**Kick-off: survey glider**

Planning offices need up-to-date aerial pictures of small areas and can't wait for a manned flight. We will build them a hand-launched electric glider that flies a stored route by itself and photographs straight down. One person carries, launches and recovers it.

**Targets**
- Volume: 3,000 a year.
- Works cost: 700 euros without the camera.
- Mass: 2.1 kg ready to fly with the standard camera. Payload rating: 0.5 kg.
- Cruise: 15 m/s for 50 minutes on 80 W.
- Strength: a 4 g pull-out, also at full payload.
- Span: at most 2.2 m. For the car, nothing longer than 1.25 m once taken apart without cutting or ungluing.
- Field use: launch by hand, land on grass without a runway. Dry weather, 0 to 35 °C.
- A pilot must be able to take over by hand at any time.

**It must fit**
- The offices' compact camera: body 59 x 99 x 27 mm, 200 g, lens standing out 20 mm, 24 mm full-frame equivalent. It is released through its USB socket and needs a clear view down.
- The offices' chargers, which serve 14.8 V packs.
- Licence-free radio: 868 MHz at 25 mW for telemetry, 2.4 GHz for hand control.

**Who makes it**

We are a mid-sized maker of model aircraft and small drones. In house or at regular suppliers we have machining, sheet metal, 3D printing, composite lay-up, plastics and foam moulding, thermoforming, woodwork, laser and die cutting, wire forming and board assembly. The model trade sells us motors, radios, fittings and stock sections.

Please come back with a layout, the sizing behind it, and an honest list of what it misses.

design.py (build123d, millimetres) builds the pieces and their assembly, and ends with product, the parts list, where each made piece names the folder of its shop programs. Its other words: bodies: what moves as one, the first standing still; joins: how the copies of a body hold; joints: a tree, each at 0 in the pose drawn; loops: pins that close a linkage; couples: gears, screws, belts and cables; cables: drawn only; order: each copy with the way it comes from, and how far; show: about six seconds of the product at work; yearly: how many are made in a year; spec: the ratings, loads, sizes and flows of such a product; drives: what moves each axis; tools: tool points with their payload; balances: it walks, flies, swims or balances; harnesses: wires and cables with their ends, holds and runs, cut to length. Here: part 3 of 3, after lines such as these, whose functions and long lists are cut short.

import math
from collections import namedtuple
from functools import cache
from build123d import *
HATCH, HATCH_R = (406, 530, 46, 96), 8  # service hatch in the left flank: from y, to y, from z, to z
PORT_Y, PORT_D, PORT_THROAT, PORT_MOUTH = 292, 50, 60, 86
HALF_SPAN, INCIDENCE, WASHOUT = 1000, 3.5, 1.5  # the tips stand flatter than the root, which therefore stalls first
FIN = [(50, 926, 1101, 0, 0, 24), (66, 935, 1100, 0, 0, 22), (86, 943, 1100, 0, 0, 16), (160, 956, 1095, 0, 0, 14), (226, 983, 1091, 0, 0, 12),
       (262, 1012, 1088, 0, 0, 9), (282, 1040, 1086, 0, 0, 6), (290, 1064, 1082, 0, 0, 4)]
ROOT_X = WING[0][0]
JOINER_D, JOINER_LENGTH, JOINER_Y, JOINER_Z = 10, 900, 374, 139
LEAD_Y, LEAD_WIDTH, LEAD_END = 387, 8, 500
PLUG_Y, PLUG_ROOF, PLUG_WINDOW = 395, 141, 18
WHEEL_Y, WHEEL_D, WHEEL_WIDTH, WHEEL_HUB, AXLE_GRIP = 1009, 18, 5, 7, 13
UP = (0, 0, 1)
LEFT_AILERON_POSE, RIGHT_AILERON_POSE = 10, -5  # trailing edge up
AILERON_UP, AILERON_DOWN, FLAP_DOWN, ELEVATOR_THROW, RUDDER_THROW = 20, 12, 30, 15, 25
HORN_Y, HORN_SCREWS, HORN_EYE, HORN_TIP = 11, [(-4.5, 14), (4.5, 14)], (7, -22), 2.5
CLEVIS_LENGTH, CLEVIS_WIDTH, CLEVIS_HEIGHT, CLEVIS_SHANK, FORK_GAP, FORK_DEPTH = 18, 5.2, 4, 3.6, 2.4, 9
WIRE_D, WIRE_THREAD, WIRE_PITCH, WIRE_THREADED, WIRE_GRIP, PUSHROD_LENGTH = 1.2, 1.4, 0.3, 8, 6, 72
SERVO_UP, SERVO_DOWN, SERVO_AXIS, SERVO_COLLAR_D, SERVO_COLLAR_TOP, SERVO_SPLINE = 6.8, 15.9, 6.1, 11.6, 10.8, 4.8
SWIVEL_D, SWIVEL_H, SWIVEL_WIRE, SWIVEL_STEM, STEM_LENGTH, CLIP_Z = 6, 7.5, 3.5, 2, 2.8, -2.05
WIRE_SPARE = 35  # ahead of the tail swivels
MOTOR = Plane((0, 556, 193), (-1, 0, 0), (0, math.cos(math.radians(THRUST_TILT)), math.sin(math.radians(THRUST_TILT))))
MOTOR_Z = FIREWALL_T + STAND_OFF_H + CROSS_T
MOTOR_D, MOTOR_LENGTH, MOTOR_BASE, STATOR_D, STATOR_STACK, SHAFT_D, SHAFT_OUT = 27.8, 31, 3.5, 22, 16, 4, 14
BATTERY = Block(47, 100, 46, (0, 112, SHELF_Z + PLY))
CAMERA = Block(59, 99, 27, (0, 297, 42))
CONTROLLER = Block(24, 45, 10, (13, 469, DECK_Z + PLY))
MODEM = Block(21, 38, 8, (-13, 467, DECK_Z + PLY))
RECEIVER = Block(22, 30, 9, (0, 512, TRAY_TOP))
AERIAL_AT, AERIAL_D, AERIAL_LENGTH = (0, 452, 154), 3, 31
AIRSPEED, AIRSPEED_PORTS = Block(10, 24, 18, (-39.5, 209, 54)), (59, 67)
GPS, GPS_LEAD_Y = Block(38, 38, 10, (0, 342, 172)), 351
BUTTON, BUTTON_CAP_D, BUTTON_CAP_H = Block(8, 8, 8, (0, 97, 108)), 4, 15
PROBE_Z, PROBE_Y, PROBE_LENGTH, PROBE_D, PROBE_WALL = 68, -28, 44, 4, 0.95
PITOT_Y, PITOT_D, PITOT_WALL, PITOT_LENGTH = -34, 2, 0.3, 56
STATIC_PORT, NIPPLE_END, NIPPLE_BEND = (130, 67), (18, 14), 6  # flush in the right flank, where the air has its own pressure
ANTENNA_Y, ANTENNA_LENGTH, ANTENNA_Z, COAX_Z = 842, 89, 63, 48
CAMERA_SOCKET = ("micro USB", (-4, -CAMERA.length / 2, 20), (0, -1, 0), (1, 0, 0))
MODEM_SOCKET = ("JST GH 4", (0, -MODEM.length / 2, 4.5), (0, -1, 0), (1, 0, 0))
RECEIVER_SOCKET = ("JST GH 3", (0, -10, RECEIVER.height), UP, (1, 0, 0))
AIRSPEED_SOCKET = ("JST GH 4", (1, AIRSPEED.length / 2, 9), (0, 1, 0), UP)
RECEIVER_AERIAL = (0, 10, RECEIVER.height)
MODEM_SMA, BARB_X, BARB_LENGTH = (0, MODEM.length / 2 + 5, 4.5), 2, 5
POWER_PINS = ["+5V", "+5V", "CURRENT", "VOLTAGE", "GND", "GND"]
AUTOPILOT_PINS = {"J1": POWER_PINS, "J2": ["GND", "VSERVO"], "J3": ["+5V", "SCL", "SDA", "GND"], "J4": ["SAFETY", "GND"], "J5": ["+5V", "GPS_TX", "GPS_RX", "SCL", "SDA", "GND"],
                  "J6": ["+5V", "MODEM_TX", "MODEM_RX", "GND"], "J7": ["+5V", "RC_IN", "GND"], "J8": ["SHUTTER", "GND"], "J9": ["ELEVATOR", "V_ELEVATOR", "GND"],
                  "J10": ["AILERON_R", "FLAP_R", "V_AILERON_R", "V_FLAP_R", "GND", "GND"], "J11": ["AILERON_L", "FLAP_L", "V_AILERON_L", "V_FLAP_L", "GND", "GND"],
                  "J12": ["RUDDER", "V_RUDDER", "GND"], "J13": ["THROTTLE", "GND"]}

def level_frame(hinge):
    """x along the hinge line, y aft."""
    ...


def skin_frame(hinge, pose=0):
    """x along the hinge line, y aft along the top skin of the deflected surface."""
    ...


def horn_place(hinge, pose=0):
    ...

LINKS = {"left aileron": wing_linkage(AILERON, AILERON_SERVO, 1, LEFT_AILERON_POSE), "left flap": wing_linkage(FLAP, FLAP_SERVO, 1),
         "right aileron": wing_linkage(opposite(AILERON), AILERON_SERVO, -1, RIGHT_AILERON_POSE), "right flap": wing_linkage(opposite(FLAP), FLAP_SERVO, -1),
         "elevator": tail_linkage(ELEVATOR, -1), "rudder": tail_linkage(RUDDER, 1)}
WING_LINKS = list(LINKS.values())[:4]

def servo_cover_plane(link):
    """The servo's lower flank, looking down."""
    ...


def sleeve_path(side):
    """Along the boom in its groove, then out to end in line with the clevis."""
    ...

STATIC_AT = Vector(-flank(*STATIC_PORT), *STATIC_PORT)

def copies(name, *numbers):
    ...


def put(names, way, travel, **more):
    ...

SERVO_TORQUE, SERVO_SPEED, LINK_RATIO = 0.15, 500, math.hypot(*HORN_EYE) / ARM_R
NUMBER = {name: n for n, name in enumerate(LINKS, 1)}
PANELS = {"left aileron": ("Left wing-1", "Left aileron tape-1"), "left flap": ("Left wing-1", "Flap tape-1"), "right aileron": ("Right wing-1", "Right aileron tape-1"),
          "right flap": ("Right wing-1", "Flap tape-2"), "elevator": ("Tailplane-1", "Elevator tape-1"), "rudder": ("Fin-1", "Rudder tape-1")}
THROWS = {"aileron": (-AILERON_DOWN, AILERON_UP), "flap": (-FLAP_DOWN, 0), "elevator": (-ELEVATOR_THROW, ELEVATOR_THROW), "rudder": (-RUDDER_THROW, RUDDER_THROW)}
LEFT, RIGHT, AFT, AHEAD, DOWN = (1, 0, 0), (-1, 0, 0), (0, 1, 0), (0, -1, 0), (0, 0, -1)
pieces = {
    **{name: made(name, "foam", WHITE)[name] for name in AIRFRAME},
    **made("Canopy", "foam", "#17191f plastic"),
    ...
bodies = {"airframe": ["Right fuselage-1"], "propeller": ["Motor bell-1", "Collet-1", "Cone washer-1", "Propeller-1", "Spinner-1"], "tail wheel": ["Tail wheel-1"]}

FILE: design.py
joints = [{"name": "propeller", "type": "hinge", "on": "airframe", "moves": "propeller", "at": MOTOR.origin, "axis": MOTOR.z_dir},
          {"name": "tail wheel", "type": "hinge", "on": "airframe", "moves": "tail wheel", "at": (0, WHEEL_Y, WHEEL_D / 2), "axis": LEFT}]
# The autopilot holds the motor's input to 290 W: 14600 rpm and 0.16 N m near full throttle, with 19.5 A in battery and winding and 16 A rms in each phase lead.
drives = [{"joint": "propeller", "by": ["Motor stator-1", "Motor bell-1"], "rated": 0.17, "peak": 0.2, "speed": 14600 * 6}]
# The hinge tapes lie on foam that is brushed with polyolefin primer
# The collet's clamp is closed by the cone washer and the spinner, not by a cross screw
# The camera's press fit is the grip of foam ribs, from which a hand pulls it
# A strap's tie is its hook-and-loop closure
joins = [["Left fuselage-1", "Right fuselage-1", "glue"], ["Canopy clip-1", "Canopy-1", "glue"], ["Canopy clip-1", "Canopy peg-1", "snap"],
         *[[name, f"{side} fuselage-1", "glue"] for side in ("Right", "Left")
           for name in ("Main tray-1", "Battery shelf-1", "Bulkhead-1", "Radio deck-1", "Motor mount-1", "Fin-1", "Boom tube-1", "Retainer-1", "Tail saddle-1", "Canopy peg-1")],
         *[[name, "Right fuselage-1", "glue"] for name in ("Belly guard-1", "Nose stiffener-2", "Spat-1", "Airspeed sensor-1", "Position module-1", "Safety button-1", "Probe tube-1",
                                                           "Static nipple-1", "Antenna plate-1", "Aerial-1", "Servo-5", "Elevator sleeve-1", "Boom guide-1")],
         *[[name, "Left fuselage-1", "glue"] for name in ("Nose stiffener-1", "Servo-6", "Rudder sleeve-1", "Magnet-2")],
         *[[name, "Main tray-1", "glue"] for name in ("Cradle-1", "Receiver-1", "Boom tube-1", *(f"{piece}-{n}" for piece in ("Pad", "Spacer", "Board nut") for n in (1, 2, 3, 4)))],
         ["Magnet-1", "Hatch-1", "glue"], ["Magnet-1", "Magnet-2", "magnet"], ["Spat-1", "Boom tube-1", "glue"],
         *[[name, f"{side} wing-1", "glue"] for n, side in ((1, "Left"), (2, "Right")) for name in (f"{side} spar cover-1", f"Outer spar-{n}", f"Root tab-{n}")],
         ["Tail spar-1", "Tailplane-1", "glue"], ["Tail nut-1", "Tailplane-1", "glue"],
         *[["Autopilot-1", name, "glue"] for name in copies("Pad", 1, 2, 3, 4)],
         ["Motor controller-1", "Radio deck-1", "glue"], ["Modem-1", "Radio deck-1", "glue"], ["Camera-1", "Cradle-1", "press"],
         ["Camera strap-1", "Cradle-1", "glue"], ["Camera strap-1", "Camera-1", "tie"], ["Camera loop-1", "Camera-1", "glue"],
         ["Strap-1", "Battery-1", "tie"], ["Strap-1", "Battery shelf-1", "tie"], ["Collet-1", "Motor bell-1", "clamp"],
         ["Fin guide-1", "Fin-1", "glue"], ["Fin guide-1", "Rudder sleeve-1", "glue"], ["Boom guide-1", "Elevator sleeve-1", "glue"],
         ["Pitot tube-1", "Probe tube-1", "glue"]]
loops, couples, cables, surface_steps, linkage_steps = [], [], [], {}, {}

for name, link in LINKS.items():
    n, (panel, tape), face = NUMBER[name], PANELS[name], skin_frame(link.hinge, link.pose)
    foam, axis, out, screws = f"{name.capitalize()}-1", face.x_dir, link.case.z_dir, copies("Horn screw", 2 * NUMBER[name] - 1, 2 * NUMBER[name])
    swivel_set, clevis_set = [f"Swivel-{n}", f"Clip-{n}", f"Set screw-{n}"], [f"Clevis-{n}", f"Clevis pin-{n}", f"Clip-{n + len(LINKS)}"]
    wire_at = link.swivel.from_local_coords((0, 0, SWIVEL_WIRE))
    bodies[name], bodies[f"{name} servo"] = [foam, f"Horn-{n}", f"Backplate-{n}", *screws], [f"Servo output-{n}", f"Servo arm-{n}"]
    joins += [[tape, panel, "glue"], [tape, foam, "glue"]]
    joints += [{"name": name, "type": "hinge", "on": "airframe", "moves": name, "at": horn_place(link.hinge).position, "axis": axis, "flexes": tape,
                "range": [end - link.pose for end in THROWS[name.split()[-1]]]},
               {"name": f"{name} servo", "type": "hinge", "on": "airframe", "moves": f"{name} servo", "at": link.case.from_local_coords((0, 0, SERVO_COLLAR_TOP)), "axis": axis if link in WING_LINKS else LEFT}]
    drives.append({"joint": name, "by": [f"Servo-{n}", f"Servo output-{n}"], "rated": round(SERVO_TORQUE / 3 * LINK_RATIO, 2), "peak": round(0.9 * SERVO_TORQUE * LINK_RATIO, 2),
                   "speed": 20 if "flap" in name else round(SERVO_SPEED / LINK_RATIO, -1)})
    surface_steps[name] = [{"group": name, "steps": [{"put": [foam]}, put(f"Horn-{n}", -face.z_dir, 15), put(f"Backplate-{n}", face.z_dir, 15), put(screws, -face.z_dir, 20)]},
                           put(tape, skin_frame(link.hinge).y_dir, 60), put(f"@{name}", face.y_dir, 60)]
    linkage_steps[name] = [put(f"Clevis-{n}", -level_frame(link.hinge).z_dir, 10), put(f"Clevis pin-{n}", -link.clevis.y_dir, 8),
                           put(clevis_set[-1], link.clevis.x_dir, 6), put(f"Set screw-{n}", out, 8)]
    if link in WING_LINKS:
        bodies[f"{name} pushrod"] = [f"Pushrod-{n}", *swivel_set, *clevis_set]
        joints.append({"name": f"{name} pushrod", "type": "hinge", "on": f"{name} servo", "moves": f"{name} pushrod", "at": link.swivel.origin, "axis": axis})
        loops.append({"between": [f"{name} pushrod", name], "at": link.clevis.origin, "axis": axis})
        joins += [[f"Servo-{n}", panel, "glue"], [f"Servo cover-{n}", panel, "glue"], [f"Servo cover-{n}", f"Servo-{n}", "glue"]]
        linkage_steps[name].insert(3, put(f"Pushrod-{n}", -link.clevis.x_dir, PUSHROD_LENGTH))
    else:
        for end, members, carrier, place, about in ((f"{name} clevis", clevis_set, name, link.clevis, -link.clevis.y_dir), (f"{name} swivel", swivel_set, f"{name} servo", link.swivel, LEFT)):
            bodies[end] = members
            joints.append({"name": end, "type": "hinge", "on": carrier, "moves": end, "at": place.origin, "axis": about})
        path = sleeve_path(round(out.X))
        couples += [{"follows": f"{name} {part}", "drive": name, "ratio": round(ratio, 2), "cable": True} for part, ratio in (("servo", LINK_RATIO), ("swivel", -LINK_RATIO), ("clevis", -1))]
        cables.append({"d": WIRE_D, "finish": "blackened steel", "through": [
            [f"{name} swivel", wire_at - Vector(0, WIRE_SPARE, 0), AFT], [f"{name} servo", wire_at, AFT], [f"{name} swivel", wire_at + Vector(0, SWIVEL_D / 2, 0), AFT],
            *[["airframe", path @ (k / 16), path % (k / 16)] for k in range(17)],
            *[[body, link.clevis.from_local_coords((x, 0, 0)), link.clevis.x_dir] for body, x in ((f"{name} clevis", -CLEVIS_LENGTH), (name, -HORN_TIP - 1))]]})


def arm_steps(name):
    n, link = NUMBER[name], LINKS[name]
    return [{"group": f"{name} arm", "steps": [{"put": [f"Servo arm-{n}"]}, put(f"Swivel-{n}", link.case.z_dir, 10), put(f"Clip-{n}", -link.swivel.x_dir, 8)]},
            put(f"@{name} arm", link.case.z_dir, 15)]


def servo_of(name):
    return [f"Servo-{NUMBER[name]}", f"Servo output-{NUMBER[name]}"]


def wing_group(side, n):
    names = (f"{side} aileron", f"{side} flap")
    steps = [{"put": [f"{side.capitalize()} wing-1"]}, put(f"Outer spar-{n}", DOWN, 30), put(f"Root tab-{n}", UP, 25)]
    for name in names:
        steps += [*surface_steps[name], {"group": f"{name} servo", "steps": [{"put": servo_of(name)}, *arm_steps(name)]}, put(f"@{name} servo", servo_cover_plane(LINKS[name]).z_dir, 30)]
    steps += [put(f"{side.capitalize()} spar cover-1", DOWN, 30), put(copies("Servo cover", *map(NUMBER.get, names)), DOWN, 30)]
    return {"group": f"{side} wing", "steps": steps + linkage_steps[names[0]] + linkage_steps[names[1]]}


order = [
    {"put": ["Right fuselage-1"]},
    put(["Nose stiffener-2", "Airspeed sensor-1", "Static nipple-1", "Retainer-1", "Canopy peg-1", "Safety button-1", "Position module-1", "Aerial-1"], LEFT, 70),
    put(servo_of("elevator"), LEFT, 70), *arm_steps("elevator"),
    {"group": "probe", "steps": [{"put": ["Probe tube-1"]}, put("Pitot tube-1", AFT, 60)]},
    {"put": ["@probe"], "from": LEFT, "travel": 30},
    {"group": "tray", "steps": [{"put": ["Main tray-1"]}, put("Boom tube-1", AFT, 60), put("Spat-1", DOWN, 20), put(copies("Spacer", 1, 2, 3, 4), UP, 10), put("Power module-1", UP, 20),
                                put(copies("Board screw", 1, 2, 3, 4), UP, 20), put(copies("Board nut", 1, 2, 3, 4), DOWN, 10),
                                put(["Cradle-1", "Receiver-1", *copies("Pad", 1, 2, 3, 4)], UP, 20), put("Autopilot-1", UP, 20)]},
    put("@tray", LEFT, 90), put("Battery shelf-1", LEFT, 90), put("Bulkhead-1", LEFT, 50),
    {"group": "deck", "steps": [{"put": ["Radio deck-1"]}, put(["Motor controller-1", "Modem-1"], UP, 20)]}, put("@deck", LEFT, 90),
    {"group": "antenna foot", "steps": [{"put": ["Antenna plate-1"]}, put("Antenna socket-1", DOWN, 20), put("Antenna nut-1", UP, 15)]}, put("@antenna foot", LEFT, 30),
    put("Tail saddle-1", LEFT, 30), put("Motor mount-1", LEFT, 30),
    {"group": "left half", "steps": [{"put": ["Left fuselage-1"]}, put("Nose stiffener-1", RIGHT, 70), put("Magnet-2", LEFT, 30), put(servo_of("rudder"), RIGHT, 70), *arm_steps("rudder")]},
    put("@left half", LEFT, 80), put("Belly guard-1", DOWN, 40), put("Tail wheel-1", DOWN, 20), put("Axle-1", RIGHT, 20), put(f"Clip-{2 * len(LINKS) + 1}", DOWN, 6),
    put(["Motor base-1", "Motor stator-1", "Motor bell-1"], MOTOR.z_dir, 30), put(copies("Motor screw", 1, 2, 3, 4), MOTOR.z_dir, 45),
    {"group": "fin", "steps": [{"put": ["Fin-1"]}, *surface_steps["rudder"]]}, put("@fin", UP, 40),
    {"group": "tailplane", "steps": [{"put": ["Tailplane-1"]}, put("Tail spar-1", UP, 15), put("Tail nut-1", UP, 20), *surface_steps["elevator"]]},
    put("@tailplane", AFT, 130), put("Tail bolt-1", DOWN, 60),
    {"group": "elevator run", "steps": [{"put": ["Elevator sleeve-1"]}, put("Boom guide-1", AFT, 15)]}, put("@elevator run", RIGHT, 20),
    {"group": "rudder run", "steps": [{"put": ["Rudder sleeve-1"]}, put("Fin guide-1", LINKS["rudder"].clevis.x_dir, 15)]}, put("@rudder run", LEFT, 20),
    *linkage_steps["elevator"], *linkage_steps["rudder"],
    put("Joiner-1", LEFT, 520),
    wing_group("left", 1), put("@left wing", LEFT, 470), wing_group("right", 2), put("@right wing", RIGHT, 470), put(copies("Wing bolt", 1, 2), UP, 60),
    put("Collet-1", MOTOR.z_dir, 25), put("Cone washer-1", MOTOR.z_dir, 45), put("Propeller-1", MOTOR.z_dir, 30), put("Spinner-1", MOTOR.z_dir, 20), put("Antenna-1", UP, 20),
    {"group": "camera", "steps": [{"put": ["Camera-1"]}, put("Camera loop-1", AHEAD, 20)]},
    {"put": ["@camera"], "path": [(0, 0, 37), (0, -68, 0), (0, 0, 42), (0, -16, 5), (0, 0, 90)]},
    {"put": ["Camera strap-1"], "in_place": "tied"},  # a hook half and a loop half, glued in with the cradle and only closed here
    {"put": ["Battery-1"], "turn": {"at": Vector(BATTERY.at) + (0, -BATTERY.length / 2, BATTERY.height), "axis": LEFT, "angle": 4},
     "path": [(0, 14, 1), (0, 5, 1), (0, 3, 14), (0, 55, 9), (0, 21, 2), (0, 0, 130)]},
    {"put": ["Strap-1"], "in_place": "tied"},
    {"group": "hatch", "steps": [{"put": ["Hatch-1"]}, put("Magnet-1", RIGHT, 20)]},
    {"put": ["@hatch"], "turn": {"at": (47, HATCH[0], 0), "axis": DOWN, "angle": 25}, "path": [(3, 6, 0), (30, 6, 0)]},
    {"group": "canopy", "steps": [{"put": ["Canopy-1"]}, put("Canopy clip-1", AFT, 25)]},
    {"put": ["@canopy"], "turn": {"at": (0, 148, 133), "axis": LEFT, "angle": 34}, "path": [(0, 8, 1), (0, 0, 70)]},
]


# Wiring
# VBAT    14.8 V: battery, XT60, power module. Only pulling the XT60 cuts the controls; a low pack sends the autopilot home.
# VMOT    14.8 V, 19.5 A: 25 A blade fuse, shunt, motor controller, three phases to the motor. The controller stops the motor at 3.2 V a cell.
# VSERVO  5 V, 5 A: 2.5 A fuse on the battery side, first converter, servo rail of the autopilot; from there a 1.1 A resettable fuse to each servo (0.7 A stalled, 0.25 A moving).
# +5V     5 V, 0.7 A: 1 A fuse, second converter, 1.5 A fuse, autopilot, and from there position module, airspeed sensor, modem and receiver. The camera has its own cell.
# Servos, throttle and shutter hang on the autopilot's output buffer, which is off until the processor has read the safety button.

def board_end(board, ref):
    return {"board": f"{board}-1", "ref": ref, "out": UP, "keyed": "numbered sleeve"}


def lead_end(copy, at, out, row, pitch, by="lead"):
    return {"on": copy, "by": by, "at": at, "out": out, "row": row, "pitch": pitch}


def socket_end(copy, block, socket):
    plug, at, out, row = socket
    return {"on": copy, "by": plug, "at": Vector(block.at) + at, "out": out, "row": row}


def servo_end(name):
    case = LINKS[name].case
    return lead_end(f"Servo-{NUMBER[name]}", case.from_local_coords((SERVO_AXIS, 0, 4 - SERVO_DOWN)), case.x_dir, case.y_dir, 1.1)


def taped(copy, at, way=AFT, by="tape"):
    return {"by": by, "on": copy, "at": at, "along": way}


def wires(nets, first, second, size, amps, pins=None):
    """Pin for pin, or from the given pins of the first end; only supply and ground carry current."""
    signal = iter(["orange", "yellow", "green", "blue"])
    colours = ["black" if net == "GND" else "red" if net.startswith(RAILS) else next(signal) for net in nets]
    return [[net, f"{first}.{pins[n] if pins else n + 1}", f"{second}.{n + 1}", f"{size} {colour}", amps if colour in ("red", "black") else 0.01]
            for n, (net, colour) in enumerate(zip(nets, colours))]


def autopilot_lead(name, ref, unit, via, size="AWG28", amps=0.1, cover="twisted", after=None, **holds):
    return {"name": name, "after": after or OPEN_HALF, "ends": {"pilot": board_end("Autopilot", ref), "unit": unit}, "holds": holds,
            "runs": [{"via": ["unit", *via, "pilot"], "cover": cover}], "wires": wires(AUTOPILOT_PINS[ref], "pilot", "unit", size, amps)}


def air_hose(name, source, at, barb, via, **holds):
    return {"name": name, "after": OPEN_HALF, "holds": holds, "runs": [["source", *via, "sensor"]], "cables": [{"kind": "silicone hose 3.2x1.6", "d": 3.2, "from": "source", "to": "sensor"}],
            "ends": {"source": {"on": source, "by": "fitting", "at": at, "out": AFT}, "sensor": {"on": "Airspeed sensor-1", "by": "fitting", "at": barb, "out": AHEAD}}}


def wing_harnesses(side, sign, ref, root_plug):
    """Each servo plugs into the wing's loom and has the slack to come out with its plug; the loom ends in the root rib, where an extension joins it to the autopilot.

    All these plugs latch and fit one way only, and the two roots have plugs of different sizes.
    """
    panel, nets, outward, inward = f"{side.capitalize()} wing", AUTOPILOT_PINS[ref], (sign, 0, 0), (-sign, 0, 0)

    def spot(x, y, z):
        return (sign * x, y, z)

    def plug(by, at, out, row=AFT, **more):
        return {"on": f"{panel}-1", "by": by, "at": spot(*at), "out": out, "row": row, **more}

    root, pairs = (ROOT_X + 1, PLUG_Y + sign * 5.4, 133), {"aileron": (455, 389, 145), "flap": (200, 394, 140.5)}
    return [{"name": f"{panel} extension", "after": OPEN_HALF, "ends": {"pilot": board_end("Autopilot", ref), "root": plug(root_plug, root, inward, UP)},
             "holds": {"roof": taped(WALL, (4 * sign - 8, 420, 107.5), AHEAD)},
             "runs": [{"via": ["pilot", 76, spot(10, 428, 75), (6 * sign - 5, 432, 98), "roof", 130, spot(6, 400, 92), spot(16, 378, 88), spot(6, 376, 100), spot(-4, root[1], 112), "root"], "cover": "twisted"}],
             "wires": wires(nets, "pilot", "root", "AWG26", SERVO_AMPS)},
            {"name": panel, "after": f"@{side} flap servo",
             "ends": {"root": plug(root_plug, root, outward, UP, mates=f"{panel} extension.root"), **{name: plug("SL 3", at, inward) for name, at in pairs.items()}},
             "holds": {name: taped(f"{panel}-1", spot(x, LEAD_Y, z), inward) for name, x, z in (("outer", 315, 144.5), ("middle", 195, 143), ("inner", 90, 142))},
             "runs": [{"via": ["aileron", 195, spot(395, LEAD_Y, 144), spot(355, 440, 135), "outer", 121, "middle", 106, "inner"], "cover": "bonded"},
                      {"via": ["flap", 172, spot(160, LEAD_Y + 2, 141), spot(125, 443, 132), "inner"], "cover": "bonded"}, ["inner", 73, "root"]],
             "wires": wires(nets[::2], "root", "aileron", "AWG26", SERVO_AMPS, (1, 3, 5)) + wires(nets[1::2], "root", "flap", "AWG26", SERVO_AMPS, (2, 4, 6))},
            *[{"name": f"{side.capitalize()} {name} servo lead", "after": f"@{side} flap servo",
               "ends": {"servo": servo_end(f"{side} {name}"), "plug": plug("SL 3", at, outward, mates=f"{panel}.{name}")},
               "runs": [{"via": ["servo", 48, "plug"], "cover": "bonded"}], "wires": wires(nets[n::2], "servo", "plug", "AWG26", SERVO_AMPS)}
              for n, (name, at) in enumerate(pairs.items())]]


RAILS, MOTOR_AMPS, SERVO_AMPS = ("VBAT", "VMOT", "VSERVO", "V_", "+5V"), 19.5, 0.7
CONTROLLER_FRONT, CONTROLLER_REAR = (Vector(CONTROLLER.at) + (0, end * CONTROLLER.length / 2, CONTROLLER.height / 2) for end in (-1, 1))
BARBS = [(AIRSPEED.at[0] + BARB_X, AIRSPEED.at[1] - AIRSPEED.length / 2 - BARB_LENGTH, z) for z in AIRSPEED_PORTS]
WALL, OPEN_HALF = "Right fuselage-1", "Motor mount-1"  # the looms are taped into the right half before the left one closes it

harnesses = [
    {"name": "Battery lead", "after": "Strap-1",
     "ends": {"pack": lead_end("Battery-1", Vector(BATTERY.at) + (13, BATTERY.length / 2, BATTERY.height - 7), AFT, DOWN, 5), "power": board_end("Power module", "J1")},
     "runs": [["pack", 76, (13, 205, 83), "power"]], "wires": wires(["GND", "VBAT"], "pack", "power", "AWG12 silicone", MOTOR_AMPS + 1)},
    {"name": "Controller supply", "after": OPEN_HALF,
     "ends": {"power": board_end("Power module", "J2"), "controller": lead_end("Motor controller-1", CONTROLLER_FRONT - (4, 0, 0), AHEAD, LEFT, 5)},
     "holds": {"front": taped("Cradle-1", (36.5, 268, 59)), "rear": taped("Cradle-1", (36.5, 317, 59))},
     "runs": [["power", 76, (29, 230, 78), "front", 50, "rear", 145, (33, 358, 76), (16, 400, 84), "controller"]], "wires": wires(["GND", "VMOT"], "power", "controller", "AWG12 silicone", MOTOR_AMPS)},
    {"name": "Motor leads", "after": "Motor base-1",
     "ends": {"controller": lead_end("Motor controller-1", CONTROLLER_REAR, AFT, LEFT, 6, "bullet"),
              "motor": lead_end("Motor base-1", MOTOR.from_local_coords((0, 1 - MOTOR_D / 2, MOTOR_Z + 1)), -MOTOR.y_dir, LEFT, 4)},
     "runs": [["controller", 135, (3, 525, 98), (0, 540, 135), (0, 556, 153), "motor"]],
     "wires": [[f"PHASE_{phase}", f"controller.{n}", f"motor.{n}", f"AWG14 silicone {colour}", round(math.sqrt(2 / 3) * MOTOR_AMPS)] for n, (phase, colour) in enumerate(zip("UVW", ("red", "yellow", "black")), 1)]},
    {"name": "Avionics loom", "after": OPEN_HALF,
     "ends": {"sense": board_end("Power module", "J3"), "rail": board_end("Power module", "J4"), "airspeed": socket_end("Airspeed sensor-1", AIRSPEED, AIRSPEED_SOCKET),
              "button": lead_end("Safety button-1", BUTTON.at, DOWN, AFT, 2.5, "solder"), "camera": socket_end("Camera-1", CAMERA, CAMERA_SOCKET),
              **{ref: board_end("Autopilot", ref) for ref in ("J1", "J2", "J3", "J4", "J8")}},
     "holds": {"roof": taped(WALL, (-22, 103, 105), (-1, 0.6, -0.3)), "side": taped(WALL, (-40, 178, 91)), "front": taped("Cradle-1", (-35, 256, 57)), "rear": taped("Cradle-1", (-35, 335, 57)),
               "fan": taped(WALL, (-34.5, 398, 66))},
     "runs": [["sense", 62, (-29, 214, 58), "front"], ["rail", 52, (-27, 228, 68), "front"], ["airspeed", 34, "front"], {"via": ["camera", 95, (-10, 212, 72), (-22, 222, 80), "front"], "cover": "twisted"},
              {"via": ["button", 28, "roof", 84, "side", 90, (-39, 220, 79), "front"], "cover": "twisted"}, {"via": ["front", 80, "rear", 66, "fan"], "cover": "braid"},
              ["fan", 52, "J2"], ["fan", 75, (-23, 446, 62), "J1"], ["fan", 85, (-25, 456, 62), "J3"], ["fan", 95, (-25, 466, 62), "J4"], ["fan", 90, (-24, 430, 68), (4, 438, 60), "J8"]],
     "wires": [*wires(POWER_PINS, "sense", "J1", "AWG26", 0.35), *wires(AUTOPILOT_PINS["J2"], "rail", "J2", "AWG20 silicone", len(LINKS) * SERVO_AMPS),
               *wires(AUTOPILOT_PINS["J3"], "J3", "airspeed", "AWG28", 0.01), *wires(AUTOPILOT_PINS["J4"], "J4", "button", "AWG28", 0.01),
               ["SHUTTER", "J8.1", "camera.1", "AWG28 white", 0.01], ["GND", "J8.2", "camera.5", "AWG28 black", 0.01]]},
    autopilot_lead("Position lead", "J5", lead_end("Position module-1", (0, GPS_LEAD_Y, GPS.at[2]), DOWN, AFT, 1), [52, "channel", 80, (-12, 366, 96), "wall", 95, (-14, 434, 72), (8, 448, 58)],
                   channel=taped(WALL, (-4.5, GPS_LEAD_Y, 122), DOWN), wall=taped(WALL, (-33, 402, 86))),
    autopilot_lead("Modem lead", "J6", socket_end("Modem-1", MODEM, MODEM_SOCKET), [65, (-10, 436, 72), (2, 452, 60)]),
    autopilot_lead("Receiver lead", "J7", socket_end("Receiver-1", RECEIVER, RECEIVER_SOCKET), [36, (0, 495, 57)]),
    *[autopilot_lead(f"{name.capitalize()} servo lead", ref, servo_end(name), [80, (sign * 17, 366, 57), (sign * 13, 380, 66), (sign * 13, 400, 68)], "AWG26", SERVO_AMPS, "bonded", after)
      for name, sign, ref, after in (("elevator", -1, "J9", OPEN_HALF), ("rudder", 1, "J12", "@left half"))],
    autopilot_lead("Throttle lead", "J13", lead_end("Motor controller-1", CONTROLLER_FRONT + (7, 0, -1), AHEAD, UP, 1.1), [65, (16, 424, 74), (2, 412, 64)], "AWG26", 0.02, "bonded"),
    *wing_harnesses("right", -1, "J10", "Micro-Fit 2x3"), *wing_harnesses("left", 1, "J11", "Micro-Fit 2x4"),
    {"name": "Antenna cable", "after": OPEN_HALF,
     "ends": {"modem": {"on": "Modem-1", "by": "SMA", "at": Vector(MODEM.at) + MODEM_SMA, "out": AFT},
              "antenna": {"on": "Antenna socket-1", "by": "lead", "at": (0, ANTENNA_Y - 8, COAX_Z), "out": AHEAD}},
     "holds": {name: taped(WALL, (-1.8, y, COAX_Z), by="glue") for name, y in (("bay", 553), ("web", 644), ("boom", 736))},
     "runs": [["modem", 65, (-10, 522, 70), "bay", 93, "web", 94, "boom", 100, "antenna"]], "cables": [{"kind": "coax RG178", "d": 1.8, "from": "modem", "to": "antenna"}]},
    {"name": "Aerial lead", "after": OPEN_HALF,
     "ends": {"receiver": {"on": "Receiver-1", "by": "U.FL", "at": Vector(RECEIVER.at) + RECEIVER_AERIAL, "out": UP, "exit": AFT},
              "aerial": {"on": "Aerial-1", "by": "lead", "at": AERIAL_AT, "out": DOWN}},
     "holds": {"roof": taped(WALL, (-12, 490, 106))},
     "runs": [["aerial", 80, (-2, 462, 112), "roof", 100, (-10, 508, 94), (2, 514, 72), (3, 532, 54), "receiver"]], "cables": [{"kind": "coax 1.13", "d": 1.13, "from": "aerial", "to": "receiver"}]},
    # Each hose is pushed 5 mm over its tube, where a fitting is named
    air_hose("Pitot hose", "Pitot tube-1", (0, PITOT_Y + PITOT_LENGTH, PROBE_Z), BARBS[0], [105, (-26, 58, 67), "nose", 47, "bay", 38], nose=taped(WALL, (-36, 110, 62)), bay=taped(WALL, (-39.5, 155, 59))),
    air_hose("Static hose", "Static nipple-1", STATIC_AT + NIPPLE_END, BARBS[1], [50]),
]


def flight(seconds, turns, roll=0, pitch=0, yaw=0, flaps=0):
    """One phase of a survey flight: the controls as fractions of full throw; the ailerons go further up than down."""
    def aileron(share):
        return share * (AILERON_UP if share > 0 else AILERON_DOWN)
    return {"move": {"propeller": 360 * turns, "left aileron": aileron(roll) - LEFT_AILERON_POSE, "right aileron": aileron(-roll) - RIGHT_AILERON_POSE,
                     "elevator": pitch * ELEVATOR_THROW, "rudder": yaw * RUDDER_THROW, "left flap": -flaps * FLAP_DOWN, "right flap": -flaps * FLAP_DOWN},
            "seconds": seconds, "steady": True}


show = [flight(1, 2, pitch=0.7, flaps=0.5),  # hand launch and climb
        flight(0.8, 5, pitch=-0.6),  # level off on the first strip
        flight(1, 8, roll=1, pitch=0.4, yaw=-1),  # turn left onto the next strip
        flight(1.2, 12, roll=-1, pitch=0.4, yaw=1),  # turn right
        flight(0.8, 14, pitch=-1),  # descend
        flight(1.2, 15, pitch=1, flaps=1)]  # flare with full flap

product = {
    "name": "Survey glider", "yearly": 3000, "pieces": pieces, "bodies": bodies, "joins": joins, "joints": joints, "loops": loops, "couples": couples,
    "drives": drives, "cables": cables, "harnesses": harnesses, "order": order, "balances": True, "show": show,
    "tools": [{"on": "Cradle-1", "at": (0, PORT_Y, CAMERA.at[2]), "payload_kg": 0.5}],
    "spec": {"grams": 2100, "size": [2 * HALF_SPAN, 1134, FIN[-1][0]], "volts": 14.8, "watts": 80, "run_hours": 0.83,  # cruising at 15 m/s; the climb takes 290 W
             "loads": [{"on": f"{side} wing-1", "newtons": 41, "way": UP, "at": (sign * 430, JOINER_Y, JOINER_Z)} for side, sign in (("Left", 1), ("Right", -1))]},  # a pull-out at 4 g
}
